**Hand-over note: tracked bomb disposal robot**

I visited a police and army clearance service. They want to keep their people away from suspect objects in streets, stairwells and parked cars. They need a radio-controlled tracked robot with a gripping arm. We would build 40 a year.

**Getting there**
- Width: 760 mm at most, for their doorways.
- Stowed in the van: 1,600 mm long and 1,600 mm high at most.
- Mass: 375 kg, which is what they planned the van's ramp for.
- 2.5 km/h on the flat, and stairs up to 40°.
- A short pull of 2,500 N, to drag things clear.

**Work**
- Lift 20 kg at full reach, to any side on level ground.
- Reach 1.9 m ahead of the vehicle's nose and 2.8 m above ground.
- Draw an object 350 mm straight out from under a car, without the hand leaving its line.
- Grip things up to 270 mm wide, with 500 N.
- Hold the load if power fails, and survive knocks against door frames.
- Carry three of their tools, which have 24 mm round shanks, and change them with nobody going forward.
- Give the operator two views that can be aimed separately: one of the hand's work, one of the surroundings.

**Power and safety**
- Two hours between charges, half an hour of it at full driving effort.
- It charges in place from the van's 24 V, 20 A charger.
- Battery ventilation to EN 62485.
- The emergency stop must halt all motion but leave the pictures on.
- Rain, dust and mud.

**Our side**
We have a general machine shop with sheet metal, welding, painting and electronics assembly. Regular suppliers do castings, forgings, extrusions, plastics and rubber moulding, printing, gears, springs, heat treatment and plating.

---

**What the long arm asks of a narrow vehicle**

The hardest load is 20 kg at full reach. From the shoulder to the load I need 2.35 m, so the load alone asks 20 × 9.81 × 2.35 = 461 N m. I estimate the moving arm at 58 kg, centred 1.16 m out, which adds 660 N m. The shoulder must therefore give about 1,120 N m.

The same load tries to tip the robot over its track edge, 0.34 m from the middle. Load and arm pull with 20 × 2.21 + 58 × 1.02 = 103 kg·m. The other 372 kg or so resist with 127 kg·m. That margin of 1.2 decides the batteries below.

Fore and aft, the outer road wheels' axles are only 0.62 m apart. Held ahead, load and arm pull with 20 × 2.32 + 58 × 1.14 = 113 kg·m, so the other 372 kg must be centred 0.30 m behind the front axle just to balance. Held behind, they need 0.27 m before the rear one, or the robot rocks back onto its sprockets.

**An arm that folds back and slides**

The shoulder sits ahead of the turret axis, 706 mm up. The upper arm is 900 mm long and lies back over the hull. The forearm returns forward above it, which keeps the stowed robot short.

The straight pull could come from moving shoulder, elbow and wrist together. But 0.4 mm of gear play at the shoulder wheel's 75 mm radius becomes 13 mm at the load whenever the teeth change flank. One sliding axis avoids that, so the forearm is a telescope with 390 mm of stroke.

An electric cylinder at the shoulder would be simple. It cannot cover the 229° between lying back and reaching down ahead, because its lever vanishes on the way. A rotary drive can.

**Joints that hold without power**

A planetary gearbox alone would waste less power, but its brake would be all that holds the load. I use 30:1 worm sets at turret, shoulder, elbow and wrist tilt. Their lead angle of 5.7° lies just under the friction angle of 6.8° (friction 0.12). That is too close to trust under vibration, so each of these four motors also has a brake. The price is an efficiency of 43%.

- **Shoulder:** 92 × 30 × 0.43 = 1,187 N m, against 1,120.
- **Elbow:** 54 × 30 × 0.43 = 697 N m, against about 450.
- **Wrist tilt:** 11.6 × 30 × 0.43 = 150 N m, against about 95.
- **Turret:** 33 × 30 × 0.43 = 426 N m. On a 10° slope the loaded arm pulls with about 1,280 × sin 10° = 220 N m.
- **Wrist roll:** 17 N m through a 3:1 spur pair gives 49 N m, enough for 20 kg held 240 mm off centre.
- **Telescope:** 1,500 N. Fully out, the guides sit about 150 mm apart and carry a 240 N m couple, or 1.6 and 1.9 kN. At friction 0.2 they drag with 0.7 kN.
- **Camera heads:** 3 N m on pan and tilt, for a camera and lamp of 0.63 kg close to the axis.

Slip clutches protect the arm's turning joints from knocks. The shoulder's slips at 1,400 N m, when the worm pushes with 1,400 / 0.075 = 18.7 kN. Two 10 mm dowels take that at 119 MPa in shear.

The cheeks that carry the shoulder lean under this thrust. Its shaft therefore runs in self-aligning spherical roller bearings. The turret turns on a crossed roller ring. The 1,280 N m loads its 178 mm roller circle with about 2 × 1,280 / 0.178 = 14 kN, against a static rating of 135 kN.

The upper arm is a welded aluminium box. Its most stressed plain section is the fork before the elbow, where two 6 mm plates 93 mm deep carry about 590 N m at 34 MPa. Beside a weld the alloy yields at about 115.

**A hand with parallel fingers**

One worm between two bronze sectors closes both jaws. Parallel links keep the pads square to the object, and they open 301 mm. The 36:1 worm is about 39% efficient, so each finger presses with 10.5 × 36 × 0.39 / 2 / 0.13 = 570 N. A load lock in the gearhead holds the grip.

**Tracks, springs and the climb**

At 430 kg, a 40° stair asks 430 × 9.81 × sin 40° = 2,710 N. On the sprocket's 152 mm radius that is 206 N m a side. Each 1 kW gearmotor gives 160 N m continuously and 250 N m for short bursts.

Steel links would add roughly 40 kg by estimate. With 116 links a robot, 4,640 a year, a mould pays. The links are glass-filled polyamide with rubber treads moulded on, and slides in the mould core the pin bores. The 10 mm sprocket ring is wear steel, and its teeth enter a window in each link.

Eight road wheels ride on trailing arms with coil springs. Each spring is fitted 9 mm short at 40 N/mm, which gives 360 N. Through the arms' leverage the eight carry about 4,190 N, close to the robot's 4,220 N. Polyurethane buffers meet the arms at ride height and take the bumps.

The wheels are turned from cast polyamide. Their bearings sit in aluminium hubs, because polyamide swells in the wet and would lose the fit.

**Batteries as ballast**

Four 12 V, 80 Ah lead-gel batteries give 24 V and 160 Ah, and weigh 100 kg. Lithium would weigh about 35 kg. It would also take 65 × 0.34 = 22 kg·m off the resisting side and leave 105 against 103, on the edge of tipping. The lead stays, low in the hull.

**Making forty a year**

- **Hull and upper arm:** mostly laser-cut aluminium plate, folded where the hull bends, welded, then painted. This needs no large tooling.
- **Worm housings, wrist and gripper bodies:** milled, because their bores set gear centres.
- **Four deep covers over the drives and boards at shoulder and elbow:** sand cast with 5 mm walls and 1.5° draft. The rims are milled and the holes drilled.
- **Camera hoods, gear pan and hose guard:** printed in PA12.
- **Bought:** motors, worm wheels, clutches, bearings, slip rings, cameras, radios and the rangefinder.

**Wires past the moving joints**

A slip ring in the turret carries power and signals, so nothing winds up there. One bus links four identical motor boards and a control board. A hose passes the shoulder behind a half-round guard, and a free loop passes the elbow. A rolling loop follows the telescope, and a second slip ring feeds the jaw motor.

The stop button drops the main contactor and the track amplifier's torque input. The logic supply is separate, so the cameras stay on.

**Assembly and service**

The hull gets its mast, bumper, suspension and tracks first, then batteries and electronics. The deck follows with the slewing drive already built on, then turret, magazine and arm. Each battery pair is strapped into a pack that slides out through the nose, with deck and arm in place.

**Check against the brief**

- **Mass, 375 kg: missed.** My estimate is about 430 kg. Lighter batteries would cost side stability, so the ramp must be discussed with the customer. It has to be rated for the robot's weighed mass before anyone loads the robot over it.
- **Width: met**, 685 mm.
- **Stowed size: met**, about 1,370 mm long with the telescope in, and 1,440 mm high.
- **Speed: met**, 57 rpm × 0.95 m = 3.2 km/h.
- **Stairs:** torque met for short bursts only. Grip and balance are to be tested, with the arm held forward as ballast.
- **Pull of 2,500 N:** torque met briefly, at 190 N m a side. It needs a ground friction of 0.6, to be tested.
- **Reach: met**, 2.10 m ahead and 3.09 m up.
- **20 kg at full reach: missed** fore and aft, otherwise to be tested. The drives suffice by calculation, but the shoulder has only 6% in hand on an estimated arm mass. Side balance is to be tested too, since the springs' lean eats into the 1.2. Fore and aft, under a tenth is in hand at best, too little beside that lean, so the outer road wheels must move apart, by an amount to be worked out from the weighed masses. On slopes the controller must limit reach, which needs a tilt sensor. That is missed: the sensor's place and input, and the reach allowed on each slope, have to be worked out.
- **Straight pull:** stroke met, 390 mm. With the forearm level, its elbow case touches the ground when the wrist axis is still 205 mm up, so the hand must tilt down. How far it gets under a low car is to be tested.
- **Grip: met**, 301 mm and 570 N. At a pad friction of 0.5 the two fingers hold about 570 N, against the 196 N of a 20 kg load.
- **Holding without power:** left to brakes and the jaw lock, whose holding torques aren't stated yet. Without worm friction the shoulder's brake must hold 1,120 / 30 = 37 N m at the gearmotor's shaft. Each order has to fix such a figure.
- **Knocks: missed** end-on, otherwise to be tested. The turning joints have clutches, but the telescope has none, so an end-on knock goes into its screw. At full speed that is ½ × 430 × 0.90² = 174 J. The telescope needs a cushion, and the controller must limit the speed with the arm ahead to what that cushion can take; both have to be worked out.
- **Three tools:** spring clips hold the 24 mm shanks. Changing them remotely is to be tested.
- **Two views: missed.** The pan-tilt heads on the forearm and on a rear mast aim separately, but they share one video line and one transmitter, which carry one picture at a time. The line must be split at the turret, where a combiner sends the mast's and the forearm's pictures side by side, each at half width. The combiner's place and its wiring round the turret's motor board have to be worked out.
- **Two hours: met** by calculation. Even 100 A for half an hour plus an assumed 20 A for the rest uses only 80 of 160 Ah. Even at the one-hour rate, gel batteries give some 60% of that, or 96 Ah. Cold weather is to be tested.
- **Charging: met**, in place, through a socket on the rear wall. A fuse should carry only 80% of its rating for hours. One of 20 A would be good for 16 A, and the charger gives 20. So the fuse is rated for 20 / 0.8 = 25 A, and the socket with it.
- **Ventilation:** vent area met, barely. 0.05 × 12 × 8 × 160 / 1,000 = 0.77 m³/h, which needs 21.5 cm². Inlet and outlet have 22 each. With both near the nose, the air could bypass the rear batteries. So the inlet sits in the rear wall, low beside the bumper, and the outlet in the deck near the nose. The air passes the contactor before it picks up gas. Its flow past the batteries is to be tested. The standard also keeps sparks away from battery vents. The turret motor hangs right above them, and the track motors, contactor and arm breakers stand close behind. None is specified as sealed, nor the motors as brushless, so their types must change or their places.
- **Emergency stop: missed** from a distance, met by the circuit only for the button on the rear wall. Stopping by radio needs a stop receiver of its own that cuts the same power, also when its signal is lost. The operator must be able to reset that stop from a distance, as the key on the rear wall would send someone to the suspect object. The receiver's circuit, its aerial and that reset have to be worked out.
- **Weather:** to be tested.
- **Known weakness:** no latch holds the folded arm. Only the controller keeps it off the mast and turret. It needs a latch, or limits in the controller that have yet to be worked out.

**A stop out of reach, and a telescope without a cushion**

The model that follows has no stop receiver, no combiner for the pictures, no cushion in the telescope and no tilt sensor yet. All four hold up its release, and so do the road wheels' spacing, the parts that can spark near the batteries, the brakes' torques, the folded arm's safeguard and the controller's limits on speed and reach. The ramp holds up only the loading into the van.

design.py (build123d, millimetres) builds the pieces and their assembly, and ends with product, the parts list, where each made piece names the folder of its shop programs. Its other words: bodies: what moves as one, the first standing still; joins: how the copies of a body hold; joints: a tree, each at 0 in the pose drawn; stops: copies that meet at the end of a range; loops: pins that close a linkage; couples: gears, screws, belts and cables; rolls: how it runs on the floor; springs: their two ends; order: each copy with the way it comes from, and how far; show: about six seconds of the product at work; along: threaded on before the wire is fixed; bends: pressed aside as the other moves; yearly: how many are made in a year; spec: the ratings, loads, sizes and flows of such a product; drives: what moves each axis; tools: tool points with their payload; harnesses: wires and cables with their ends, holds and runs, cut to length; tolerances: datums, sizes and fits that matter, by piece. Part 1 of 7:

FILE: design.py
"""Tracked bomb disposal robot: six-axis telescopic arm, two pan-tilt heads and a magazine for three tools."""
import functools
from collections import defaultdict
from dataclasses import dataclass, replace
from math import acos, asin, atan2, ceil, cos, degrees, dist, hypot, pi, radians, sin, tan

from build123d import *


# The nose points to -x and the left side is -y. Pieces of one link share that link's origin, on its joint.
X, Y, Z = Vector(1, 0, 0), Vector(0, 1, 0), Vector(0, 0, 1)
HERE, CUT = Location(), Mode.SUBTRACT
SIDES = {"left": -1, "right": 1}
OPPOSITE = (HERE, Rot(0, 0, 180))

# Materials and finishes
AL, AL_HARD, AL_CAST = "aluminium 6061-T6", "aluminium 7075-T6", "aluminium A356"
AL_SHEET = "aluminium 5052-H32"
STEEL, ALLOY, STAINLESS, BRONZE, ACETAL = "steel C45", "alloy steel 42CrMo4", "stainless steel 304", "phosphor bronze", "acetal (POM)"
CASE_STEEL = "case-hardening steel 16MnCr5"
SAND, BLACK, GREY, OLIVE, PALE = "#e3cf94 paint", "#1b1c1d paint", "#8d8a88 paint", "#6b6656 paint", "#e6e0cd paint"

# Threads and fits. Screws are 10.9; in tapped metal they get thread-locking compound, which also seals the holes through the hull.
PITCH = {3: 0.5, 4: 0.7, 5: 0.8, 6: 1, 8: 1.25, 10: 1.5, 12: 1.75, 16: 2}
CLEARANCE = {3: 3.4, 4: 4.5, 5: 5.5, 6: 6.6, 8: 9, 10: 11, 12: 13.5}
CAP_HEAD = {3: 5.5, 4: 7, 5: 8.5, 6: 10, 8: 13, 10: 16, 12: 18}
BUTTON_HEAD = {3: 5.7, 4: 7.6, 5: 9.5, 6: 10.5, 8: 14}
FLATS = {4: 7, 5: 8, 6: 10, 8: 13, 10: 16, 12: 18, 16: 24}
CAP, BUTTON, SUNK, HEX, GRUB = "ISO4762", "ISO7380", "ISO10642", "ISO4017", "ISO4026"
SCREW_NAMES = {CAP: "Cap screw", BUTTON: "Button screw", SUNK: "Countersunk screw", HEX: "Hexagon bolt", GRUB: "Set screw"}
LEAD_IN, SLIP, TIGHT, BEARING_FIT, SMALL_BEARING_FIT = 0.5, 0.06, 0.06, 0.02, 0.012  # chamfer; play and interference on diameter

# Bearings: bore, outside, width, grams, kind. 6204 and 6805 are ordered as 2RS, with two contact seals
BEARINGS = {
    "6204": (20, 47, 14, 106, "BEARING"), "6805": (25, 37, 7, 22, "BEARING"),
    "7002": (15, 32, 9, 30, "angular contact ball bearing"), "71905": (25, 42, 9, 42, "sealed angular contact ball bearing"),
    "30205": (25, 52, 16.25, 150, "taper roller bearing"), "30305": (25, 62, 18.25, 260, "taper roller bearing"),
    "32008": (40, 68, 19, 270, "taper roller bearing"),
    "NJ1010": (50, 80, 16, 270, "cylindrical roller bearing"), "22211": (55, 100, 25, 840, "spherical roller bearing"),
}
DOWEL_TIGHT, BONDED = 0.02, 0.03  # bonded: the play of a journal that slides into two mounted bearings
SHAFT_NUTS = {40: (58, 9), 50: (70, 11)}  # KM8 and KM10: outside, width

# Hull
HULL_HALF, SIDE_T, BELLY_T, BELLY_BEND, BAR = 200, 10, 6, 10, 20
HULL_IN = HULL_HALF - SIDE_T
NOSE_X, DECK_X, LID_X, TAIL_X = -575, -460, 185, 610
BELLY_Z, RIM_Z, GASKET_T, GASKET_FREE, DECK_T, LID_T = 75, 394, 1, 1.2, 12, 6
FLOOR_Z, UNDER_DECK = BELLY_Z + BELLY_T, RIM_Z + GASKET_T
DECK_Z, LID_Z = UNDER_DECK + DECK_T, UNDER_DECK + LID_T
HULL_LINE = [(DECK_X, RIM_Z), (NOSE_X, 305), (NOSE_X, 215), (-405, BELLY_Z), (520, BELLY_Z), (TAIL_X, 175), (TAIL_X, RIM_Z)]
RAIL_Y, RAIL_X = HULL_IN - BAR / 2, (DECK_X + 4 + BAR, TAIL_X - BELLY_T - BAR)
END_RAILS = (RAIL_X[0] - BAR / 2, RAIL_X[1] + BAR / 2)

# Running gear
TRACK_Y, TRACK_W, LINK_PITCH, LINKS, LINK_PIN, KNUCKLE, PIN_LINE = 282.5, 120, 50, 58, 8, 16, 14
LINK_BEND, LINK_BACK = 30, 15
LINK_RIB = (6, 4.5)  # guide horns and running rails, at root and tip
LINK_BORES = {-LINK_PITCH / 2: LINK_PIN - TIGHT, LINK_PITCH / 2: LINK_PIN + 0.2}  # the pin is pressed into the first, where its knurl bites; it turns in the second
PIN_KNURL = 18  # at the end that goes in last, so that it enters one outer knuckle only
TREAD_KEYS, TYRE_RIB = (-52, -35, 35, 52), (10, 3)  # where the rubber runs through a link; a tyre's rib: width, depth
WHEEL_D, WHEEL_RIM, WHEEL_HALF, HORN_GAP, ROLLER_D, WHEEL_CAP_D, ROLLER_CAP_D = 180, 156, 46, 16, 90, 84, 50
WHEEL_X, TYRE_EDGE = [-395 + 208 * k for k in range(4)], 2
WHEEL_Z, IDLER_Z, ROLLER_X = PIN_LINE + KNUCKLE / 2 + WHEEL_D / 2, 260, 52
WHEEL_BEARINGS, CAP_SEAT, AXLE_WASHER_T = (-42, 12), 39.5, 2.5  # outward from the track's middle
AXLE_D, WHEEL_TIGHT, CAP_CORD, CAP_GLAND = 19.97, 0.04, 2, (1.55, 1.8, 4.6)  # the O-ring's gland: depth, from, to
WHEEL_HUB, HUB_FLANGE, HUB_TIGHT, BEARING_FLOAT = (56, 28), (84, 4), 0.1, 0.2  # diameter and outer end; diameter and thickness
SPROCKET, SPROCKET_TEETH, RING_T, WINDOW = (485, 190), 19, 10, 12
TOOTH_TIP, TOOTH_FLANK = 8.5, 20  # above the pins' circle; degrees
SPROCKET_R = LINK_PITCH / 2 / sin(pi / SPROCKET_TEETH)
FIRST_PIN = -3 * 360 / SPROCKET_TEETH  # where the closing pin sits on the sprocket
SPROCKET_MID = TRACK_Y - HULL_HALF
SPROCKET_KEY, GEARBOX_KEY = ((12, 8, 50), 93), ((10, 8, 70), -65)  # key and its middle
SWING_T, SWING_Y, SWING_HALF, SWING_BOSS = 25, 217.5, 16, 25
# Trailing arms: length, slope, droop and bump. The front one is short, to pass under the idler's slider.
SWING_ARMS = {"Front swing arm": (137, 38, (-2.5, 10)), "Swing arm": (250, 31, (-1.4, 5.3))}
STATIONS = ["Front swing arm"] + 3 * ["Swing arm"]
# From the wheel's axle, along the arm and square to it
STOP_X, STOP_D, SPRING_FOOT, BUFFER_PAD, SEAT_Z = -48, 20, (45, -26), 24, 64
SPRING_D, SPRING_WIRE, SPRING_COILS, SPRING_FITTED, SPRING_FREE = 32, 5, 8, SEAT_Z - SPRING_FOOT[1], 99  # 40 N/mm
SPRING_PILOT = SPRING_D - 2 * SPRING_WIRE - 1
BUFFER = (30, SEAT_Z - BUFFER_PAD)  # it meets the arm at ride height, and doubles the wheel's rate from there on
PIVOT_BUSH, PIVOT_FLANGE, PIVOT_RING = (30, 34), 48, (40, 2, 1.6)  # the O-ring: bore, cord, squeezed
PIVOT_JOURNAL = PIVOT_BUSH[0] - 0.04
PIVOTS = [(x - length * cos(radians(slope)), WHEEL_Z + length * sin(radians(slope))) for x, (length, slope, _) in zip(WHEEL_X, map(SWING_ARMS.get, STATIONS))]
SEAT_H, SLIDER_T, SLIDER_HALF, SLIDER_FORK = 20, 14, 36, (28, 90)
SLIDER_BOLT, SLIDER_TRAVEL = (42, 24), (-4, 36)  # from the idler's axle; takes up 2% of stretch and wear
JACK_X, JACK_LUG = -499, (24, 22)  # length, width

# Batteries and tray
BATTERY, BATTERY_Y, PACK_X, POLE_X, POLE_H = (260, 168, 205), 92, -95, 95, 4
BATTERY_X, PACK_ENDS = [PACK_X + s * BATTERY[0] / 2 for s in (-1, 1)], [PACK_X + s * BATTERY[0] for s in (-1, 1)]
BATTERY_TOP = FLOOR_Z + BATTERY[2]
TRAY_Z, TRAY_T, TRAY_BARS = 287, 5, (262, 522)
BATTERY_PLAY, STRAP_Z, GUIDE_Z, PACK_STOP_T = 2, 140, 205, 10  # for cases within 2 of their size
BAY_HALF = BATTERY_Y + BATTERY[1] / 2 + BATTERY_PLAY
BATTERY_PADS = {"Front battery pad": (-290, 23, 17), "Battery pad": (-5, 8, 5)}  # place; thickness, free and squeezed
CROSS_BARS = [(x, BATTERY_TOP + gap + BAR / 2) for x, _, gap in BATTERY_PADS.values()] + [(x, TRAY_Z - BAR / 2) for x in TRAY_BARS]
HATCH_T, HATCH_LAP, HATCH_TOP, HATCH_SILL = 5, 24, 20, -397  # its opening runs from so far up the glacis to this x on the floor

# Worm drives
BACKLASH = 0.08  # of the module
HOUSING_T = 17
WORM_CAP_T, WORM_SPIGOT, WORM_SHIM = 8, 2.75, 0.5
GREASE_WAY_Y = -128  # through the large housing's sole, outside the slewing ring


@dataclass(frozen=True)
class WormSet:
    """The wheel turns about z, with its middle on z = 0. The worm lies along x on the -y side, with its motor at +x."""
    module: float
    face: float
    bearing: str
    span: tuple  # the worm's two shoulders
    stub: tuple  # diameter, start, length
    key: tuple
    clutch: tuple = None  # bore, sleeve, flange, flange thickness, nut thickness
    hub_key: tuple = None  # two, opposite each other
    width: float = None  # of the worm's housing
    teeth: int = 30
    quotient: int = 10  # the worm's pitch diameter, in modules

    @property
    def distance(self):
        return self.module * (self.teeth + self.quotient) / 2

    @property
    def outside(self):
        """Over the horns of a throated wheel."""
        return self.module * (self.teeth + 2.6)

    @property
    def throat(self):
        """Its radius, about the worm's axis."""
        return self.module * (self.quotient / 2 - 1)

    @property
    def hub(self):
        """The two ends of the clutch's hub."""
        return -self.face / 2 - self.clutch[4] - 1, self.face / 2 + self.clutch[3] + 2

    @property
    def hub_keys(self):
        """Shaft, key and the key's middle."""
        return self.clutch[0], self.hub_key, sum(self.hub) / 2 + 2

    @property
    def plate(self):
        """From the wheel's middle to the plate that carries the worm's housing."""
        return self.hub[1] + HOUSING_T

    @property
    def end(self):
        """Half the length of that housing."""
        return self.span[1] + BEARINGS[self.bearing][2] + WORM_SPIGOT

    @property
    def worm(self):
        return facing((0, -self.distance, 0), X, Y)


# DIN 3976, 30 to 1, at centres of 100, 80 and 50
LARGE = WormSet(5, 38, "30305", (-50, 50), (22, 69, 42), (6, 6, 32), (55, 80, 124, 10, 18), (16, 10, 63), 76)
MEDIUM = WormSet(4, 32, "30205", (-42, 42), (18, 59, 36), (6, 6, 28), (45, 62, 100, 7, 14), (14, 9, 50), 64)
SMALL = WormSet(2.5, 18, "7002", (WORM_SHIM - 38, 63), (12, 73, 20), (4, 4, 14), (25, 40, 62, 5, 9), (8, 7, 28))
JAW = WormSet(2, 18, "7002", (-30, 33.7), (10, 45, 17), (3, 3, 12), teeth=36, quotient=12)


@dataclass(frozen=True)
class Motor:
    """A round gear motor whose face lies on z = 0, with its body above. A negative reach is the depth of a hollow shaft."""
    d: float
    length: float
    shaft: float
    reach: float
    key: tuple

    @property
    def key_middle(self):
        return 1 + self.key[2] / 2 - self.reach


BRUSHLESS = "brushless gear motor with built-in commutation, two-wire,"
ABSOLUTE = "multi-turn absolute encoder (SSI)"

# Cable tie saddles: height, the tie's distance from the screw, and the hoses that they hold
SADDLE_H, SADDLE_TIE, HOSE_D, SHOULDER_HOSE_D, BUS_D = 5, 11, 16, 19, 12

# The bus from board to board, pin by pin: net, wire, amps
BUS = ([("+24V", "AWG16 red PTFE", 8)] * 5 + [("LOGIC", "AWG18 orange PTFE", 2.5), ("VIDEO_P", "AWG24 violet PTFE", 0.02), ("VIDEO_N", "AWG24 white PTFE", 0.02)]
       + [("GND", "AWG16 black PTFE", 8)] * 5 + [("SCREEN", "AWG24 grey PTFE", 0.01), ("CANH", "AWG24 yellow PTFE", 0.05), ("CANL", "AWG24 green PTFE", 0.05)])
BUS_SIGNALS = [net for net, *_ in BUS if net not in ("+24V", "GND")]
STOP_NETS, CONTACTOR_NETS = ["HOLD_A", "STOP_A", "HOLD_B", "STOP_B"], ["ARMED", "COIL", "PRECHARGE", "MIRROR", "GND"]
AMPLIFIER_NETS = ["CANH", "CANL", "GND", "ENABLE"]

# Cast covers
COVER_WALL, COVER_DRAFT = 5, 1.5
COVER_FOAM, COVER_GAP = 3, 2  # the standoffs stop the gasket's squeeze at a third

# Boards: length, width, thickness; the mounting holes lie this far in from the edges
DRIVE_BOARD, CONTROL_BOARD, BOARD_MARGIN, BOARD_LIFT = (130, 80, 1.6), (110, 80, 1.6), 5, 6

# Turret; its frame stands on the floor under the slewing axis
TURRET_X, TURRET_RANGE = -165, (-205, 205)
SLEWING_RING = (115, 240, 28, 178, 139, 217)  # bore, outside, width, rollers' circle, inner and outer bolt circles
RING_SINK, SPINDLE_FLANGE = 1.5, 5.5  # a recess in the deck centres the ring
RING_Z = DECK_Z - RING_SINK
BASE_Z, BASE_T = RING_Z + SLEWING_RING[2] + SPINDLE_FLANGE, 20
CHEEK_Y, CHEEK_T, CHEEK_ROOM, CHEEK_BEVEL, CHEEK_HALF, NOSE_R = 82, 15, 100, 14, 155, 90
SHOULDER = (-205, 706)
BUSTLE_X, HOOD_Z, HOOD_T, TIE_BARS = 240, 600, 3, (-40, 40)

# Mast, bumper and the fittings on the rear wall
MAST_Y, MAST_W, MAST_WALL, MAST_Z, MAST_FOOT_Z, MAST_FOOT_T, MAST_PLUG = 110, 50, 3, (275, 1125), 318, 10, 12
MAST_X = TAIL_X + MAST_FOOT_T + MAST_W / 2
MAST_HOLE, MAST_WAYS = 30, {"head": (-4, 6.4), "aerial": (6, 2.5)}  # the leads' places and diameters in its seal
BUMPER_Y, BUMPER_Z, BUMPER_X, BUMPER_T = (-50, 150), (188, 264), 705, 4
REAR_BAR, REAR_BAR_HALF = (32, 3), 150  # tube and wall
GUARD_BAR, GUARD_BAR_D, STAY_TOP, STAY = (700, 348), 20, (654, 396), (16, 3)  # x, z; the stay's width and thickness
STOP_BUTTON, KEY_SWITCH, CHARGE_SOCKET, SPEAKER, CAMERA_HOLE = (-155, 345), (-155, 295), (-108, 345), (0, 322), (-9, 226)  # y, z

# Magazine: three holders fanned about the slewing axis
FAN, MAGAZINE_T, CRADLE_HALF, CRADLE_T = (-20, 0, 20), 8, 42, 3
HOLDER_FOOT, HOLDER_SLOPE, HOLDER, HOLDER_SLOT, SHELF = (745, 568), 43, (192, 126, 5), (52, 26), (95, 6)

# Upper arm, from the shoulder along +x
UPPER_ARM, UPPER_ARM_ANGLE, SHOULDER_RANGE = 900, 14.5, (0, 229)
ARM_HALF, ARM_SIDE_T, ARM_SKIN_T, BARREL_D, BARREL_WALL, BARREL_HALF, ROOT_HALF, TIP_R, FORK_DEPTH = 58, 6, 4, 150, 5, 80, 56, 44, 188
SHOULDER_HUB_D, ELBOW_HUB_D, ARM_SLOTS = 94, 80, (170, 560)
HUB_SIDE_PLAY, HUB_WASHER_T = 0.2, 2

# Forearm, from the elbow along -x
FOREARM_ANGLE, ELBOW_RANGE, ELBOW_WORM_ANGLE = 8.5, (0, 220), 28
TUBE_Z, OUTER_TUBE, OUTER_X, INNER_TUBE, INNER_LENGTH = 105, (100, 130, 5, 6), (-575, 65), (70, 100, 4, 6), 570  # width, height, wall, corner
PLUG_PLAY = 0.3  # a side, for what an extruded tube may be under size
TUBE_TOP, BULKHEAD_X, INNER_TAIL = TUBE_Z + OUTER_TUBE[1] / 2, 45, -20
ELBOW_CHEEK_Y, ELBOW_CHEEK_T, GEAR_CASE_ROOM, BOARD_CASE_ROOM, CASE_BEVEL = 62, 12, 85, 55, 12
STROKE, RUN_OUT = 390, 115
SCREW_Z, SCREW_GEAR = TUBE_Z + 28, (1.5, 32)  # module, teeth
SCREW_MOTOR_Z = SCREW_Z - SCREW_GEAR[0] * SCREW_GEAR[1]
CABLE_WAY = (24, 141)  # across the tube, from case to case
BOX_X, BOX_HALF, BOX_T, POST, POST_H, POST_FOOT_T = (-238, 36), 44, 3, (-53, 220), 86, 6

# Wrist, about its tilt axis; the forearm lies toward +x
WRIST_RISE, WRIST_HALF, WRIST_X, WRIST_Z, WRIST_SPIGOT, WRIST_LID_T, WHEEL_ROOM = 26, 31, (-47, 56), (-72, 47), 18, 9, 83
WRIST_ANGLE, WRIST_RANGE = -11, (-95, 120)

# Hand, from the tilt axis along +x
YOKE_Y, YOKE_T, YOKE_SQUARE, ROLL_X, ROLL_WALL, ROLL_HALF, ROLL_MOTOR_X, ROLL_GEAR_X = 32, 8, 18, (126, 175), 8, 54, 156, 164
ROLL_GEARS = (1.5, 63, 21)  # module, wheel, pinion
ROLL_MOTOR_Y = ROLL_GEARS[0] * sum(ROLL_GEARS[1:]) / 2
ROLL_RING, ROLL_RING_X, ROLL_PILOT, ROLL_BORE = (35, 95, 15, 66, 45, 83), 183, 2.5, 32.5
GRIPPER_X, GRIPPER_NOSE, DECK_HALF, LEVER_T, JAW_PIN = 212, 288, 19, 4, 8
JAW_PIVOT, GUIDE_OFFSET, JAW_LINK, JAW_RANGE = (258, JAW.distance), (-15, 26), 130, (-12, 72)  # opens 300
PIN_TIGHT, PIN_FREE, JAW_BUSH = JAW_PIN - DOWEL_TIGHT, 8.05, 14
FINGER, PAD_T = (14, 64, 26), 4  # root, tip, height
PAD_FACE = round(JAW_PIVOT[1] + JAW_LINK * sin(radians(JAW_RANGE[0])) - 0.05, 1)

# Camera heads, from the top of their posts
SPIGOT_D, HEAD_X, HEAD_HALF, HEAD_BASE, HEAD_SHOULDER, HEAD_WALL, TILT_Z, TILT_ANGLE, CAMERA_Y = 34, (-40, 72), 40, (4, 38), 135, 2.5, 175, -25, 44
PAN_GEARS, PAN_BEARINGS = (1, 60, 20), (16, 31)
PAN_MOTOR_X = PAN_GEARS[0] * sum(PAN_GEARS[1:]) / 2

# Harnesses: the free lengths from hold to hold, run by run
CUTS = {
    "Left battery plus": [115], "Left battery minus": [290], "Left return": [190, 295, 265], "Amplifier minus": [149], "Data aerial": [105, 225],
    "Right battery plus": [180], "Right battery minus": [255], "Right return": [190, 295, 260],
    "Turret feed": [400, 295], "Collector feeder": [170, 355], "Forearm feeder": [100, 110],
    "Left track motor": [155, 200, 180], "Right track motor": [155, 225, 205],
    "Rear panel": [120, 140, 100, 105, 135, 130, 180, 220, 120, 160], "Bus feed": [125, 80, 135], "Contactor coil": [440], "Amplifier CAN": [105],
    "Radio": [23], "Rear camera": [245], "Loudspeaker": [165], "Turret motor": [275], "Turret encoder": [495, 145],
    "Mast head": [150, 90, 130, 165, 960, 130, 60, 155, 185, 135, 165], "Turret bus": [270], "Shoulder motor": [460],
    "Front camera": [570, 215], "Video transmitter": [335], "Video aerial": [155], "Arm bus": [455, 160, 255, 935, 230, 95, 595, 500, 80, 255],
    "Shoulder encoder": [140, 200], "Forearm bus": [345], "Bus end": [85], "Elbow motor": [205, 160, 160], "Telescope motor": [135, 115], "Elbow encoder": [160],
    "Rangefinder": [115, 134], "Sight camera": [120, 200],
    "Wrist": [85, 125, 105, 70, 55, 25, 190, 160, 200, 720, 140, 135, 65, 65, 100, 185, 66, 225, 155, 135, 57, 245],
    "Jaw motor": [40], "Arm head": [165, 75, 140, 270, 130, 60, 155, 185, 135, 165],
}


# ---------------------------------------------------------------- features


def polar(radius, angle, centre=(0, 0)):
    return centre[0] + radius * cos(radians(angle)), centre[1] + radius * sin(radians(angle))


def bolt_circle(d, count, z, start=0):
    return [(*polar(d / 2, start + 360 * k / count), z) for k in range(count)]


def grid(xs, ys, zs):
    return [(x, y, z) for x in xs for y in ys for z in zs]


def level(z):
    """Sketch in x, y; extrudes toward +z."""
    return Plane.XY.offset(z)


def flank(y):
    """Sketch in x, z; extrudes toward -y."""
    return Plane.XZ.offset(-y)


def across(x):
    """Sketch in y, z; extrudes toward +x."""
    return Plane.YZ.offset(x)


def facing(point, axis, x_dir=None):
    """A place at the point, with its z along the axis."""
    axis = Vector(axis).normalized()
    x_dir = Vector(x_dir) if x_dir is not None else X if abs(axis.X) < 0.9 else Y
    return Plane(point, x_dir - axis * x_dir.dot(axis), axis).location


def spot(frame, point=(0, 0, 0)):
    return [round(v, 4) for v in (frame * Pos(*point)).position]


def heading(frame, way):
    return Vector([round(v, 6) for v in (frame * Pos(*way)).position - frame.position])


def outline(corners, radius=0):
    """A face from corners (u, v), rounded by the radius, or (u, v, own radius)."""
    edges, ends = [], []
    for before, corner, after in zip(corners[-1:] + corners[:-1], corners, corners[1:] + corners[:1]):
        p, r = Vector(*corner[:2]), corner[2] if len(corner) > 2 else radius
        a, b = (Vector(*before[:2]) - p).normalized(), (Vector(*after[:2]) - p).normalized()
        half = radians(a.get_angle(b)) / 2
        ends.append((p + a * (r / tan(half)), p + b * (r / tan(half))))
        if r:
            edges.append(Edge.make_three_point_arc(ends[-1][0], p + (a + b).normalized() * (r / sin(half) - r), ends[-1][1]))
        edges.append(len(ends) - 1)
    edges = [e if isinstance(e, Edge) else Edge.make_line(ends[e][1], ends[(e + 1) % len(ends)][0]) for e in edges
             if isinstance(e, Edge) or (ends[e][1] - ends[(e + 1) % len(ends)][0]).length > 1e-6]
    return Face(Wire(edges))


def inset(corners, by):
    """Anticlockwise corners (u, v, radius), moved inward."""
    moved = []
    for before, corner, after in zip(corners[-1:] + corners[:-1], corners, corners[1:] + corners[:1]):
        p = Vector(*corner[:2])
        a, b = (p - Vector(*before[:2])).normalized(), (Vector(*after[:2]) - p).normalized()
        q = p + Z.cross(a + b) * (by / (1 + a.dot(b)))
        moved.append((q.X, q.Y, max(corner[2] - by, 3) if a.cross(b).Z > 0 else corner[2] + by))
    return moved


def wrap(*items):
    """An anticlockwise outline through corners (u, v, radius) and tangent round circles ((u, v), radius)."""
    circles = [item if isinstance(item[0], tuple) else (item[:2], 0) for item in items]
    leaves = [degrees(atan2(b[1] - a[1], b[0] - a[0]) - acos((ra - rb) / dist(a, b))) for (a, ra), (b, rb) in zip(circles, circles[1:] + circles[:1])]
    corners = []
    for k, (item, (centre, r)) in enumerate(zip(items, circles)):
        quarter = (leaves[k] - leaves[k - 1]) % 360 / 4
        corners += [(*polar(r / cos(radians(quarter)), leaves[k - 1] + n * quarter, centre), r) for n in (1, 3)] if r else [item]
    return corners


def rect(u0, u1, v0, v1, radius=0):
    return [(u0, v0, radius), (u1, v0, radius), (u1, v1, radius), (u0, v1, radius)]


def pad(plane, corners, amount, mode=Mode.ADD, radius=0):
    extrude(plane * outline(corners, radius), amount, dir=plane.z_dir, mode=mode)


def turned(profile, at=HERE, mode=Mode.ADD):
    """Revolves corners (diameter, z) about z."""
    section = Plane.XZ * outline([(c[0] / 2, *c[1:]) for c in profile])
    revolve(at * section, Axis.Z.located(at), mode=mode)


def rod(d, point, axis, length, mode=Mode.ADD):
    extrude(facing(point, axis) * Face(Wire.make_circle(d / 2)), length, dir=axis, mode=mode)


def bore(d, point, axis, length):
    rod(d, point, axis, length, CUT)


def seat(d, point, axis, length):
    """A bore with a lead-in at its mouth."""
    turned([(0, 0), (d + 2 * LEAD_IN, 0), (d, LEAD_IN), (d, length), (0, length)], facing(point, axis), CUT)


def sleeve(inside, outside, z0, z1, edge=LEAD_IN):
    """The profile of a ring with chamfered outer edges."""
    return [(inside, z0), (outside - 2 * edge, z0), (outside, z0 + edge), (outside, z1 - edge), (outside - 2 * edge, z1), (inside, z1)]


def strip(line, thickness, radius):
    """The section of a folded sheet that lies to the left of a line."""
    points, radii = [Vector(*p[:2]) for p in line], [p[2] if len(p) > 2 else radius for p in line]
    ways = [(b - a).normalized() for a, b in zip(points, points[1:])]
    right, left = [], []
    for p, radius, a, b in zip(points, radii, ways[:1] + ways, ways + ways[-1:]):
        turn, q = a.cross(b).Z, p + Z.cross(a + b) * (thickness / (1 + a.dot(b)))
        near, far = (0, 0) if abs(turn) < 1e-9 else (radius + thickness, radius) if turn > 0 else (radius, radius + thickness)
        right.append((p.X, p.Y, near))
        left.append((q.X, q.Y, far))
    return right + left[::-1]


def keyseat(d, key, middle, turn=HERE):
    """The round-ended seat of a DIN 6885 key, on the +x side of a shaft along z."""
    width, height, length = key
    pad(Plane(turn * across(d / 2 - 0.6 * height).location), rect(-width / 2, width / 2, middle - length / 2, middle + length / 2, width / 2), height, CUT)


def keyseats(d, key, middle):
    """Two, opposite each other."""
    for turn in OPPOSITE:
        keyseat(d, key, middle, turn)


def keyway_floor(d, key):
    return d / 2 + 0.4 * key[1] + 0.2


def keyway(d, key, z0, z1, both=False):
    """The DIN 6885 keyway on the +x side of a bore along z, or on both sides."""
    pad(level(z0), rect(-keyway_floor(d, key) * both, keyway_floor(d, key), -key[0] / 2, key[0] / 2), z1 - z0, CUT)


def gear_face(module, teeth, backlash):
    """Involute teeth of 20 degrees, with one tooth on +x."""
    pitch = module * teeth / 2
    base, root, tip = pitch * cos(radians(20)), pitch - 1.25 * module, pitch + module
    involute = lambda r: tan(acos(base / r)) - acos(base / r)
    half = lambda r: degrees((pi * module / 2 - backlash) / (2 * pitch) + involute(pitch) - involute(max(r, base)))
    foot, blend = root + 0.22 * module, degrees(0.22 * module / root)
    low, edges = max(base, foot), []
    radii = (low, (low + tip) / 2, tip)
    for k in range(teeth):
        a, b = 360 * k / teeth, 360 * (k + 1) / teeth
        for s in (-1, 1):
            edges.append(Edge.make_three_point_arc(*[polar(r, a + s * half(r)) for r in radii]))
            edges.append(Edge.make_three_point_arc(polar(foot, a + s * half(low)), polar(root + 0.3 * (foot - root), a + s * (half(low) + 0.35 * blend)),
                                                   polar(root, a + s * (half(low) + blend))))
            if low > foot:
                edges.append(Edge.make_line(polar(foot, a + s * half(low)), polar(low, a + s * half(low))))
        edges.append(Edge.make_three_point_arc(polar(tip, a - half(tip)), polar(tip, a), polar(tip, a + half(tip))))
        edges.append(Edge.make_three_point_arc(polar(root, a + half(low) + blend), polar(root, (a + b) / 2), polar(root, b - half(low) - blend)))
    return Face(Wire(edges))


@dataclass(frozen=True)
class Screws:
    """A set of like screws: the points under their heads, the way the heads look, and the length that they clamp."""
    kind: str
    d: int
    length: float
    grip: float
    points: list
    axis: Vector

    def at(self, frame):
        return replace(self, points=[spot(frame, p) for p in self.points], axis=heading(frame, self.axis))

    def sided(self, side):
        """As given for the right side, mirrored for the left."""
        return replace(self, points=[(x, side * y, z) for x, y, z in self.points], axis=Vector(self.axis.X, side * self.axis.Y, self.axis.Z))

    def threads(self, depth=None):
        end = self.grip + depth if depth else self.length + 1
        return [{"male": False, "d": self.d, "pitch": PITCH[self.d], "from": list(Vector(p) - self.axis * self.grip),
                 "to": list(Vector(p) - self.axis * end)} for p in self.points]


def clearance(screws, counterbore=0, start=0):
    """Through holes, with the countersink or counterbore that the heads need."""
    hole, head = CLEARANCE[screws.d], CAP_HEAD[screws.d] + 1
    mouth = [(0, start), (hole, start)]
    if screws.kind == SUNK and start <= 0:
        mouth = [(0, start), (2.24 * screws.d - 2 * start, start), (hole, (2.24 * screws.d - hole) / 2)]
    if counterbore:
        mouth = [(0, -counterbore), (head, -counterbore), (head, 0), (hole, 0)]
    for p in screws.points:
        turned(mouth + [(hole, screws.grip), (0, screws.grip)], facing(p, -screws.axis), CUT)


def tapped(screws, through=0):
    """Threads: blind, with the tap drill running on, or through a wall of the given thickness."""
    d, pitch = screws.d, PITCH[screws.d]
    end, core = screws.length + 1.5 * pitch, round(d - pitch + 0.01, 1)
    floor = [(d, end), (core, end), (core, end + 2 * pitch), (0, end + 2 * pitch + core / 2 * tan(radians(20)))]
    if through:
        floor = [(d, screws.grip + through), (0, screws.grip + through)]
    for p in screws.points:
        turned([(0, screws.grip), (d, screws.grip)] + floor, facing(p, -screws.axis), CUT)


@dataclass(frozen=True)
class Dowels:
    """Pins across a joint: the points on its face, and the way into the piece that holds them tight."""
    d: int
    length: int
    points: list
    axis: Vector
    at, sided = Screws.at, Screws.sided


def reamed(dowels, tight=False, through=0):
    """The holes on one side of the joint: blind, or through a wall of the given thickness."""
    d, depth = dowels.d - DOWEL_TIGHT * tight, through or dowels.length / 2 + 2
    for p in dowels.points:
        turned([(0, 0), (d, 0), (d, depth), (0, depth + (not through) * d / 2 * tan(radians(20)))], facing(p, dowels.axis if tight else -dowels.axis), CUT)


def journal(bearing):
    d = BEARINGS[bearing][0]
    return d + (BEARING_FIT if d > 25 else SMALL_BEARING_FIT)


def bearing_seat(bearing):
    return BEARINGS[bearing][1] - BEARING_FIT


def thread(male, d, pitch, z0, z1):
    return [{"male": male, "d": d, "pitch": pitch, "from": [0, 0, z0], "to": [0, 0, z1]}]


# ---------------------------------------------------------------- parts list and order of assembly

PIECES, PLACES, BODIES = {}, defaultdict(list), defaultdict(list, hull=[])
JOINS, JOINTS, COUPLES, DRIVES, STOPS, SPRINGS, BENDS, LOOPS, HARNESSES = [], [], [], [], [], [], [], [], []


def made(name, material, finish=None, **more):
    PIECES[name] = {"folder": name.lower().replace(" ", "_"), "material": material, "finish": finish or material, **more}
    return functools.cache


def bought(name, sold_as, finish, grams, material="steel", **more):
    PIECES[name] = {"bought": sold_as, "finish": finish, "grams": grams, "material": material, **more}
    return functools.cache


class Bench:
    """Steps of assembly, given in one frame and for one body."""

    def __init__(self, frame=HERE, body="hull", steps=None):
        self.frame, self.body, self.steps = frame, body, [] if steps is None else steps

    def on(self, at=HERE, body=None):
        """The same steps go on, in another frame or on another body."""
        return Bench(self.frame * at, body or self.body, self.steps)

    def aside(self, at=HERE, body=None):
        """A sub-assembly, built on its own."""
        return Bench(self.frame * at, body or self.body)

    def copy(self, piece, at=HERE, body=None, **joins):
        PLACES[piece].append(self.frame * at)
        name = f"{piece}-{len(PLACES[piece])}"
        BODIES[body or self.body].append(name)
        JOINS.extend([name, other, how] for how, others in joins.items() for other in ([others] if isinstance(others, str) else others))
        return name

    def step(self, copies, way=Z, travel=60, **more):
        route = {"path": [heading(self.frame, move) for move in way]} if isinstance(way, list) else {"from": heading(self.frame, way), "travel": travel}
        self.steps.append({"put": list(copies), **(route if self.steps else {}), **more})
        return copies

    def put(self, piece, at=HERE, way=Z, travel=60, body=None, **joins):
        return self.step([self.copy(piece, at, body, **joins)], way, travel)[0]

    def fit(self, group, name, way=Z, travel=100, **more):
        first = not self.steps
        self.steps.append({"group": name, "steps": group.steps})
        self.steps.append({"put": ["@" + name]}) if first else self.step(["@" + name], way, travel, **more)

    def motor(self, piece, body, at=HERE, way=None, travel=60, turn=0):
        """A bought motor, with its shaft on the body that it turns."""
        return self.step([self.copy(piece, at), self.copy(piece + " shaft", at * Rot(0, 0, turn), body)], heading(at, Z) if way is None else way, travel)

    def standard(self, piece, sold_as, at, way=Z, travel=30, body=None, **joins):
        PIECES.setdefault(piece, {"bought": sold_as})
        return self.put(piece, at, way, travel, body, **joins)

    def screw(self, screws, nuts=False, travel=None):
        size = f"M{screws.d}x{screws.length}"
        piece = f"{SCREW_NAMES[screws.kind]} {size}"
        PIECES[piece] = {"bought": f"{screws.kind} {size}"}
        copies = self.step([self.copy(piece, facing(p, screws.axis)) for p in screws.points], screws.axis, travel or screws.length + 2)
        if nuts:
            PIECES[f"Lock nut M{screws.d}"] = {"bought": f"ISO10511 M{screws.d}"}
            self.step([self.copy(f"Lock nut M{screws.d}", facing(Vector(p) - screws.axis * screws.grip, -screws.axis)) for p in screws.points],
                      -screws.axis if nuts is True else nuts, 45)
        return copies

    def key(self, d, key, middle, at=HERE, body=None):
        """A key in its seat in a shaft along z."""
        piece = "Key {}x{}x{}".format(*key)
        PIECES[piece] = {"bought": "parallel key DIN 6885 A {} x {} x {}, quenched and tempered 42CrMo4".format(*key), "material": "steel", "finish": "bright steel"}
        return self.put(piece, at * Pos(d / 2 - 0.6 * key[1], 0, middle), heading(at, X), 12, body)

    def dowel(self, d, length, point, **joins):
        return self.standard(f"Dowel {d}x{length}", f"ISO2338 {d}x{length}", Pos(*point) * Pos(0, 0, -length / 2), Z, length + 10, **joins)

    def dowels(self, dowels, holder):
        size = f"{dowels.d}x{dowels.length}"
        PIECES[f"Dowel {size}"] = {"bought": f"ISO2338 {size}"}
        self.step([self.copy(f"Dowel {size}", facing(p, dowels.axis) * Pos(0, 0, -dowels.length / 2), press=holder) for p in dowels.points], -dowels.axis, dowels.length)

    def keys(self, d, key, middle):
        for turn in OPPOSITE:
            self.key(d, key, middle, turn)

    def shaft_nut(self, d, at, travel=30, body=None):
        PIECES[f"Shaft nut M{d}"] = {"bought": f"self-locking slotted shaft nut KM{d // 5}, M{d} x 1.5", "material": "steel", "finish": "blackened steel",
                                     "threads": thread(False, d, 1.5, 0, SHAFT_NUTS[d][1])}
        return self.put(f"Shaft nut M{d}", at, heading(at, Z), travel, body)

    def bearing(self, number, at, way, inner, outer, travel=60):
        """inner, outer: each ring's body, and the copy that it is pressed to, if any."""
        grams, kind = BEARINGS[number][3:]
        rings = []
        for ring, share, (body, *tight) in (("inner", 0.45, inner), ("outer", 0.55, outer)):
            piece = f"Bearing {number} {ring} ring"
            PIECES[piece] = {"bought": f"{kind} {number}", "material": "bearing steel", "finish": "ground steel", "grams": round(grams * share)}
            rings.append(self.copy(piece, at, body, press=tight))
        return self.step(rings, way, travel)

    def joint(self, name, on, moves, point=(0, 0, 0), axis=Z, travel=None, kind="hinge", **more):
        JOINTS.append({"name": name, "type": kind, "on": on, "moves": moves, "at": spot(self.frame, point), "axis": heading(self.frame, axis),
                       **({"range": list(travel)} if travel else {}), **more})


RAISED = {"shoulder": 75}  # no latch: the controller keeps a folded arm off the mast and the turret
UNFOLDED = RAISED | {"elbow": 90}


def drive(joint, motor, rated, peak, speed, brake=False):
    """Ratings allow 43% for a worm in grease (friction 0.12), 36% for the lead screw and 97% for a spur pair."""
    DRIVES.append({"joint": joint, "by": motor, "rated": rated, "peak": peak, "speed": speed, "brake": brake})


def couple(follows, leads, ratio, *between, **more):
    COUPLES.append({"follows": follows, "drive": leads, "ratio": ratio, "between": list(between), **more})


# ---------------------------------------------------------------- standard parts


@functools.cache
def make_screw(kind, d, length):
    shank = [(0, -length), (0.8 * d, -length), (d, 0.1 * d - length)]
    top = {CAP: d, BUTTON: 0.55 * d, SUNK: 0, GRUB: 0, HEX: 0.65 * d}[kind]
    with BuildPart() as screw:
        if kind == CAP:
            turned(shank + [(d, 0), (CAP_HEAD[d], 0), (CAP_HEAD[d], 0.9 * d), (CAP_HEAD[d] - 0.2 * d, d), (0, d)])
        elif kind == BUTTON:
            turned(shank + [(d, 0), (BUTTON_HEAD[d], 0), (BUTTON_HEAD[d], 0.12 * d), (1.25 * d, top, 0.3 * d), (0, top)])
        elif kind == SUNK:
            turned(shank + [(d, -0.62 * d), (2.24 * d, 0), (0, 0)])
        else:
            turned(shank + [(d, 0), (0, 0)])
        with BuildSketch(level(top)):
            RegularPolygon({HEX: FLATS.get(d), CAP: 0.8 * d, GRUB: 0.5 * d}.get(kind, 0.62 * d) / 2, 6, major_radius=False)
        extrude(amount=-top) if kind == HEX else extrude(amount=-(0.55 if kind == CAP else 0.4) * d, mode=CUT)
    return screw.part


@functools.cache
def make_nut(d, locking):
    with BuildPart() as nut:
        with BuildSketch():
            RegularPolygon(FLATS[d] / 2, 6, major_radius=False)
        extrude(amount=(0.88 if locking else 0.5) * d)
        if locking:
            rod(0.88 * FLATS[d], (0, 0, 0), Z, 1.2 * d)
        Hole(d / 2)
    return nut.part


@functools.cache
def make_shaft_nut(d):
    outside, width = SHAFT_NUTS[d]
    with BuildPart() as nut:
        turned([(d, 0), (outside - 2, 0), (outside, 1), (outside, width - 2), (outside - 8, width), (d, width)])
        with PolarLocations(outside / 2, 4):
            Box(5, 6, 2 * width, mode=CUT)
    return nut.part


@functools.cache
def make_key(width, height, length):
    with BuildPart() as key:
        pad(across(0), rect(-width / 2, width / 2, -length / 2, length / 2, width / 2), height)
    return key.part


@functools.cache
def make_dowel(d, length):
    with BuildPart() as pin:
        turned(sleeve(0, d, 0, length, d / 10))
    return pin.part


@functools.cache
def make_bearing_ring(number, ring):
    inside, outside, width = BEARINGS[number][:3]
    race = inside + 0.32 * (outside - inside)  # the rolling elements are drawn with the outer ring
    with BuildPart() as part:
        turned([(inside + 0.6, 0), (race, 0), (race, width), (inside + 0.6, width), (inside, width - 0.3), (inside, 0.3)] if ring == "inner"
               else sleeve(race + 0.1, outside, 0, width, 0.3))
    return part.part


def flat_ring(inside, outside, width):
    with BuildPart() as ring:
        turned(rect(inside, outside, 0, width))
    return ring.part


def lip_seal(inside, outside, width):
    with BuildPart() as seal:
        turned([(inside, 0), (outside, 0), (outside, width), (outside - 3, width), (outside - 3, 2), (inside + 3, 2), (inside + 3, width - 1), (inside, width - 1)])
    return seal.part


# ---------------------------------------------------------------- running gear


def track_pins(idler_x, turn):
    """The pins of a taut track, from the sprocket over the top; the last meets the first when the idler is set."""
    hug = WHEEL_Z - PIN_LINE
    wheels = [(SPROCKET, SPROCKET_R), ((idler_x, IDLER_Z), hypot(hug, LINK_PITCH / 2)),
              ((WHEEL_X[0] - LINK_PITCH / 2, WHEEL_Z), hug), ((WHEEL_X[-1] + LINK_PITCH, WHEEL_Z), hug)]
    path, angle = [], turn + FIRST_PIN
    for (a, ra), (b, rb) in 2 * list(zip(wheels, wheels[1:] + wheels[:1])):
        sweep = (degrees(atan2(b[1] - a[1], b[0] - a[0]) - acos((ra - rb) / dist(a, b))) - angle) % 360
        path += [polar(ra, angle + sweep * k / 90, a) for k in range(91)]
        angle += sweep
    pins = [path[0]]
    for a, b in zip(path, path[1:]):
        while len(pins) <= LINKS and dist(pins[-1], b) >= LINK_PITCH:
            way = [(q - p) / dist(a, b) for p, q in zip(a, b)]
            ahead = sum(w * (q - p) for w, p, q in zip(way, a, pins[-1]))
            run = ahead + (LINK_PITCH ** 2 - dist(a, pins[-1]) ** 2 + ahead ** 2) ** 0.5
            pins.append((a[0] + way[0] * run, a[1] + way[1] * run))
    return pins


def closed_track(turn=0):
    """The jack screw takes up the slack; as the sprocket turns, the idler's tyres give a few tenths."""
    idler_x, ahead = -540, polar(1, turn + FIRST_PIN + 90)
    for _ in range(12):
        pins = track_pins(idler_x, turn)
        idler_x -= sum(w * (last - first) for w, first, last in zip(ahead, pins[0], pins[-1])) / 2
    return idler_x, pins


def track_bends(turn):
    """The angle in each pin; the first is that of its link on the sprocket."""
    pins = closed_track(turn)[1]
    slopes = [turn] + [degrees(atan2(b[1] - a[1], b[0] - a[0])) for a, b in zip(pins, pins[1:])]
    return [(after - before + 180) % 360 - 180 for before, after in zip(slopes, slopes[1:])]


IDLER_X, TRACK_PINS = closed_track()
ROLLER_Z = next(a[1] + (b[1] - a[1]) * (ROLLER_X - a[0]) / (b[0] - a[0]) for a, b in zip(TRACK_PINS, TRACK_PINS[1:]) if b[0] < ROLLER_X)
ROLLER_Z = round(ROLLER_Z - KNUCKLE / 2 - ROLLER_D / 2 - 0.05, 1)
WHEEL_ENDS = [Pos(x, 0, WHEEL_Z) * Rot(0, SWING_ARMS[arm][1], 0) for x, arm in zip(WHEEL_X, STATIONS)]  # at each axle, with x along its arm

SEAT_W = 2 * (SWING_Y - HULL_HALF)
SEAT_SCREWS = Screws(CAP, 8, 35, SEAT_W - 10, grid((SPRING_FOOT[0] / 2 - 4, SPRING_FOOT[0] + 5), [SEAT_W / 2 - 10], [SEAT_H / 2]), Y)
BUFFER_STUD = Screws(GRUB, 8, 14, 0, [(0, 0, 0)], -Z)
PIVOT_FACES = [SWING_Y - HULL_HALF + side * (SWING_T / 2 + 0.1) for side in (-1, 1)]
PIVOT_SCREW = Screws(SUNK, 6, 16, 4, [(0, 0, PIVOT_FACES[1] + 4)], Z)
STOP_SCREWS = Screws(CAP, 10, 30, 20, [spot(end, (STOP_X, HULL_HALF + 20, 0)) for end in WHEEL_ENDS], Y)
# An open spanner reaches these between hull and idler.
SLIDER_SCREWS = Screws(HEX, 10, 25, SLIDER_T + 2, grid([round(IDLER_X) + SLIDER_BOLT[0]], [HULL_HALF + SLIDER_T + 2], (IDLER_Z - SLIDER_BOLT[1], IDLER_Z + SLIDER_BOLT[1])), Y)
JACK_SCREW = Screws(HEX, 8, 70, 0, [(IDLER_X + SLIDER_FORK[0] + 70, HULL_HALF + 9, IDLER_Z)], X)
ROLLER_SCREWS = Screws(CAP, 8, 30, 20, grid((22, 42), [0], [20]), Z)
DRIVE_SCREWS = Screws(CAP, 8, 35, 10 + SIDE_T, bolt_circle(108, 6, 10), Z)
RING_SCREWS = Screws(CAP, 8, 40, RING_T + 12, bolt_circle(120, 6, -RING_T / 2 - 6), -Z)
HUB_FLOOR, SPROCKET_WASHER_T = 40.5, 5  # the washer spans the hub's bore, clear of the shaft's end
HUB_BOLT = Screws(HEX, 12, 25, 6, [(0, 0, SPROCKET_MID + HUB_FLOOR + SPROCKET_WASHER_T)], Z)
DRUM_SCREWS = Screws(CAP, 8, 45, 28 + RING_T / 2, bolt_circle(222, 3, 28, 20), Z)
WHEEL_SCREWS = Screws(SUNK, 5, 20, HUB_FLANGE[1], bolt_circle(70, 4, -WHEEL_HALF), -Z)
HUB_CAP_SCREWS = Screws(BUTTON, 4, 12, 4, bolt_circle(72, 6, 57.5), Z)


def outboard(x, z, side, y=HULL_HALF):
    """A place on the hull's side, with z pointing outward."""
    return facing((x, side * y, z), Y * side)


def tread_keys():
    """Tapered plugs of the tread's rubber, which lock it to the link."""
    with BuildPart(mode=Mode.PRIVATE) as keys:
        for y in TREAD_KEYS:
            loft([level(z) * outline(rect(-7 - half, 7 + half, y - half, y + half)) for z, half in ((-2, 2.5), (1, 4), (2, 4))], ruled=True)
    return keys.part


@made("Track link", "PA6-GF30", "#a3a09b plastic")
def make_track_link():
    end, r, half = LINK_PITCH / 2, KNUCKLE / 2, TRACK_W / 2
    reach, draft = end - r - 0.5, 0.2
    knuckles = [(-end, -14, 14), (-end, 40, half), (-end, -half, -40), (end, 14.5, 39.5), (end, -39.5, -14.5)]
    with BuildPart() as link:
        for x, y0, y1 in knuckles:
            with BuildPart():
                rod(KNUCKLE, (x, y0, 0), Y, y1 - y0)
                pad(across(x - r), [(y0, 0), (y0 + draft, -r - 1), (y1 - draft, -r - 1), (y1, 0), (y1 - draft, r + 1), (y0 + draft, r + 1)], KNUCKLE, Mode.INTERSECT)
        for s in (-1, 1):  # a plate each side of the sprocket's window, with a guide horn and two running rails
            pad(level(-2), [(x, s * y) for x, y in [(-end, WINDOW / 2), (reach, WINDOW / 2), (reach, 15), (end, 15), (end, 39), (reach, 39), (reach, half - 0.5),
                                                    (-end, half - 0.5), (-end, 40.5), (-reach, 40.5), (-reach, 13.5), (-end, 13.5)]], 4)
            for x0, x1, y, top, lean in ((-16, 16, 11.5, 23, 9), (-15, 21, 26, r, 1.5), (-21, 15, 43.5, r, 1.5)):
                foot, tip = (rect(x0 + by, x1 - by, s * y - thick / 2, s * y + thick / 2) for by, thick in zip((0, lean), LINK_RIB))
                loft([level(2) * outline(foot), level(top) * outline(tip)], ruled=True)
        for x, d in LINK_BORES.items():
            bore(d, (x, -half, 0), Y, TRACK_W)
        add(tread_keys(), mode=CUT)
    return link.part


def tread_groove():
    """Room for the sprocket's tooth; its sides and ends lean 4 degrees, for the mould to shut on."""
    half, floor = WINDOW / 2, -TOOTH_TIP - 3
    with BuildPart(mode=Mode.PRIVATE) as groove:
        pad(across(-16.5), [(-half, 0), (-half, -2), (0.7 - half, floor, 0.5), (half - 0.7, floor, 0.5), (half, -2), (half, 0)], 33)
        pad(flank(half), [(-16.5, 0), (-15.6, floor), (15.6, floor), (16.5, 0)], WINDOW, Mode.INTERSECT)
    return groove.part


@made("Track tread", "rubber NR", "#77757a rubber")
def make_track_tread():
    with BuildPart() as tread:
        pad(flank(TRACK_W / 2 - 0.5), [(-16, -2), (-14.5, -PIN_LINE, 3), (14.5, -PIN_LINE, 3), (16, -2)], TRACK_W - 1)
        add(tread_groove(), mode=CUT)
        add(tread_keys())
    return tread.part


@made("Track pin", "stainless steel 303", "stainless steel")
def make_track_pin():
    half = TRACK_W / 2
    with BuildPart() as pin:  # the straight knurl at its outer end is drawn plain
        turned([(0, -half), (LINK_PIN - 1, -half), (LINK_PIN, 1 - half), (LINK_PIN, half - 0.5), (LINK_PIN - 1, half), (0, half)])
    return pin.part


def wheel_bore(end):
    """Two bearing seats, from the outer end inward. The land between them is shorter than the spacer, so that nothing jams the pair."""
    outside, width = BEARINGS["6204"][1] - WHEEL_TIGHT, BEARINGS["6204"][2]
    back, front = WHEEL_BEARINGS[0] + width, WHEEL_BEARINGS[1] - BEARING_FLOAT
    return [(outside + 1, end), (outside, end - 0.5), (outside, front), (41, front), (41, back), (outside, back), (outside, 0.5 - WHEEL_HALF), (outside + 1, -WHEEL_HALF)]


def twin_rims(rim, waist, cap):
    """Two rims with room for the guide horns between them, and a recess for the cap."""
    h = WHEEL_HALF
    return [(rim - 2, -h), (rim, 1 - h), (rim, -HORN_GAP), (waist, -HORN_GAP), (waist, HORN_GAP), (rim, HORN_GAP), (rim, h - 1), (rim - 2, h),
            (cap + 1, h), (cap, h - 0.5), (cap, CAP_SEAT)]


def tyre_rib(at, mode):
    (width, depth), middle = TYRE_RIB, (WHEEL_HALF - HORN_GAP) / 2
    turned(rect(WHEEL_RIM - 2 * depth, WHEEL_RIM + 2, middle - width / 2, middle + width / 2), at, mode)


@made("Road wheel", "PA6", "#85827c plastic")
def make_road_wheel():
    d, recess, floor = WHEEL_HUB[0], HUB_FLANGE[0] + 1, HUB_FLANGE[1] - WHEEL_HALF
    with BuildPart() as wheel:
        turned(twin_rims(WHEEL_RIM, 100, WHEEL_CAP_D) + [(d, CAP_SEAT), (d, floor + 0.5), (d + 1, floor), (recess, floor), (recess, -WHEEL_HALF)])
        for z in (HORN_GAP, -WHEEL_HALF):
            tyre_rib(Pos(0, 0, z), CUT)
        tapped(WHEEL_SCREWS)
    return wheel.part

@made("Wheel hub", AL, "aluminium")
def make_wheel_hub():
    d, end, flange, floor = WHEEL_HUB[0] + HUB_TIGHT, WHEEL_HUB[1], HUB_FLANGE[0], HUB_FLANGE[1] - WHEEL_HALF
    with BuildPart() as hub:  # knurled and screwed into the wheel: the bearings keep their fit when the polyamide swells
        turned([(flange, -WHEEL_HALF), (flange, floor), (d, floor), (d, end - 2), (d - 1, end)] + wheel_bore(end))
        clearance(WHEEL_SCREWS)
    return hub.part


@made("Return roller", AL, "#85827c anodised aluminium")
def make_return_roller():
    with BuildPart() as roller:
        turned(twin_rims(ROLLER_D, 56, ROLLER_CAP_D) + wheel_bore(CAP_SEAT))
    return roller.part


@made("Tyre", "rubber NR", "#7d7b78 rubber")
def make_tyre():
    width = WHEEL_HALF - HORN_GAP
    with BuildPart() as tyre:
        turned([(WHEEL_RIM, 0), (WHEEL_D - 2 * TYRE_EDGE, 0), (WHEEL_D, TYRE_EDGE), (WHEEL_D, width - TYRE_EDGE), (WHEEL_D - 2 * TYRE_EDGE, width), (WHEEL_RIM, width)])
        tyre_rib(HERE, Mode.ADD)
    return tyre.part


def wheel_cap(d):
    """Pushed in on an O-ring, which goes on holding when the wheel swells in the wet. A screwdriver in the outer groove levers it out."""
    (deep, low, high), land = CAP_GLAND, d - 0.2
    with BuildPart() as cap:
        turned([(0, 0), (land - 1, 0), (land, 0.5), (land, low), (d - 2 * deep, low), (d - 2 * deep, high), (land, high), (land, 6.5),
                (d - 6, 6.5), (d - 6, 8.5), (land, 8.5), (land, 10), (d - 6, 11.5), (0, 11.5)])
    return cap.part


def cap_ring(d):
    with BuildPart() as ring:
        with Locations((0, 0, sum(CAP_GLAND[1:]) / 2)):
            Torus((d - CAP_GLAND[0]) / 2, CAP_CORD / 2)
    return ring.part


@bought("Wheel cap ring", "O-ring 80 x 2, NBR 70", "black rubber", 1, "rubber NBR")
def make_wheel_cap_ring():
    return cap_ring(WHEEL_CAP_D)


@bought("Roller cap ring", "O-ring 46 x 2, NBR 70", "black rubber", 0.6, "rubber NBR")
def make_roller_cap_ring():
    return cap_ring(ROLLER_CAP_D)


@made("Bearing spacer", STEEL, "bright steel")
def make_bearing_spacer():
    with BuildPart() as spacer:  # the axle's nut clamps both inner rings through it
        turned(sleeve(20.5, 27, WHEEL_BEARINGS[0] + BEARINGS["6204"][2], WHEEL_BEARINGS[1]))
    return spacer.part


@made("Wheel cap", ACETAL, "#3a3b38 plastic")
def make_wheel_cap():
    return wheel_cap(WHEEL_CAP_D)


@made("Roller cap", ACETAL, "#3a3b38 plastic")
def make_roller_cap():
    return wheel_cap(ROLLER_CAP_D)


@made("Stub axle", ALLOY, "zinc steel")
def make_stub_axle():
    face, (back, front) = SWING_Y + SWING_T / 2 - TRACK_Y, WHEEL_BEARINGS
    nut = front + BEARINGS["6204"][2] + AXLE_WASHER_T
    with BuildPart() as axle:
        turned([(0, face - 24), (19, face - 24), (20 + TIGHT, face - 23), (20 + TIGHT, face), (27, face), (27, back), (AXLE_D, back), (AXLE_D, nut - 4), (19, nut - 3.5),
                (13, nut - 3.5), (13, nut - 0.5), (16, nut - 0.5), (16, nut + 9), (13, nut + 10.5), (0, nut + 10.5)])
    return axle.part


@bought("Axle washer", "washer ISO 7092 16, 17 x 28 x 2.5, 300 HV", "zinc steel", 7.6)
def make_axle_washer():
    return flat_ring(17, 28, AXLE_WASHER_T)


@bought("Slider washer", "ISO7089 M10", "zinc steel", 3.6)
def make_slider_washer():
    return flat_ring(10.5, 20, SLIDER_SCREWS.grip - SLIDER_T)


def swing_arm(name):
    """From its pivot along +x. The stop's slot, the buffer's pad and the spring's foot lie behind the wheel."""
    length, _, (droop, bump) = SWING_ARMS[name]
    stop, (foot_x, foot_z), r = length + STOP_X, (length + SPRING_FOOT[0], SPRING_FOOT[1]), STOP_D / 2 + 0.2
    slack = degrees(0.2 / stop)
    first, last, sole = slack - bump, -droop - slack, foot_z - 16
    with BuildPart() as arm:
        pad(flank(SWING_T / 2), [(-SWING_BOSS, -SWING_BOSS, SWING_BOSS), (14, -SWING_BOSS, 20), (40, -SWING_HALF, 20), (stop - 36, -SWING_HALF, 12), (stop - 12, sole + 4, 16),
                                 (foot_x - 24, sole, 30), (foot_x + 20, sole, 12), (foot_x + 20, foot_z, 2), (foot_x - 24, foot_z, 5.5), (foot_x - 24, BUFFER_PAD, 5),
                                 (stop - 12, BUFFER_PAD, 16), (stop - 36, SWING_HALF, 12), (40, SWING_HALF, 20), (14, SWING_BOSS, 20), (-SWING_BOSS, SWING_BOSS, SWING_BOSS)], SWING_T)
        bore(10, (foot_x, 0, foot_z), -Z, foot_z - sole)
        seat(PIVOT_BUSH[1], (0, SWING_T / 2, 0), -Y, SWING_T)
        seat(20, (length, SWING_T / 2, 0), -Y, SWING_T)
        with BuildSketch(flank(SWING_T / 2)):  # the stop sleeve runs in this slot
            with BuildLine():
                for s, end in ((-1, first), (1, last)):
                    ThreePointArc([polar(stop + s * r, a) for a in (first, (first + last) / 2, last)])
                    ThreePointArc(polar(stop - r, end), polar(r, end + 90 * s, polar(stop, end)), polar(stop + r, end))
            make_face()
        extrude(amount=SWING_T, dir=-Y, mode=CUT)
    return arm.part


@made("Swing arm", AL_HARD, OLIVE)
def make_swing_arm():
    return swing_arm("Swing arm")


@made("Front swing arm", AL_HARD, OLIVE)
def make_front_swing_arm():
    return swing_arm("Front swing arm")


@made("Spring pilot", ACETAL, "black plastic")
def make_spring_pilot():
    with BuildPart() as pilot:
        turned([(0, -9), (9, -9), (10.1, -8), (10.1, 0), (SPRING_PILOT, 0), (SPRING_PILOT, 13), (SPRING_PILOT - 2, 14), (0, 14)])
    return pilot.part


def pivot_pin(allowance=0):
    """allowance: what is ground off its journal after hardening. An O-ring lies on the step of its flange."""
    (back, front), (step, _, gland), d = PIVOT_FACES, PIVOT_RING, PIVOT_JOURNAL
    flange = back + 0.1 - gland
    with BuildPart() as pin:
        turned([(0, -19), (14, -19), (16, -18), (16, -7), (13, -7), (13, -4), (16 - SLIP, -4), (16 - SLIP, 0), (PIVOT_FLANGE, 0), (PIVOT_FLANGE, flange),
                (step, flange), (step, back), (d + allowance, back), (d + allowance, front - 0.5 - allowance / 2), (d - 1, front), (0, front)])
        tapped(PIVOT_SCREW)
    return pin.part


@made("Pivot pin", ALLOY, "chrome")
def make_pivot_pin():
    return pivot_pin()


@made("Pivot cap", "stainless steel 303", "stainless steel")
def make_pivot_cap():
    face, (step, _, gland) = PIVOT_FACES[1], PIVOT_RING
    flange, top = face + gland - 0.1, face + PIVOT_SCREW.grip
    with BuildPart() as cap:
        turned([(0, face), (step, face), (step, flange), (PIVOT_FLANGE, flange), (PIVOT_FLANGE, top - 0.5), (PIVOT_FLANGE - 1, top), (0, top)])
        clearance(PIVOT_SCREW)
    return cap.part


@bought("Pivot bush", "dry wrapped bush ISO 3547 30 x 34 x 25, steel-backed bronze with PTFE, 140 MPa", "tinned steel", 38)
def make_pivot_bush():
    with BuildPart() as bush:
        turned(sleeve(*PIVOT_BUSH, -SWING_T / 2, SWING_T / 2))
    return bush.part


@bought("Pivot ring", "O-ring 40 x 2, NBR 70", "black rubber", 0.5, "rubber NBR")
def make_pivot_ring():
    inside, cord, _ = PIVOT_RING
    with BuildPart() as ring:
        Torus((inside + cord) / 2, cord / 2)
    return ring.part
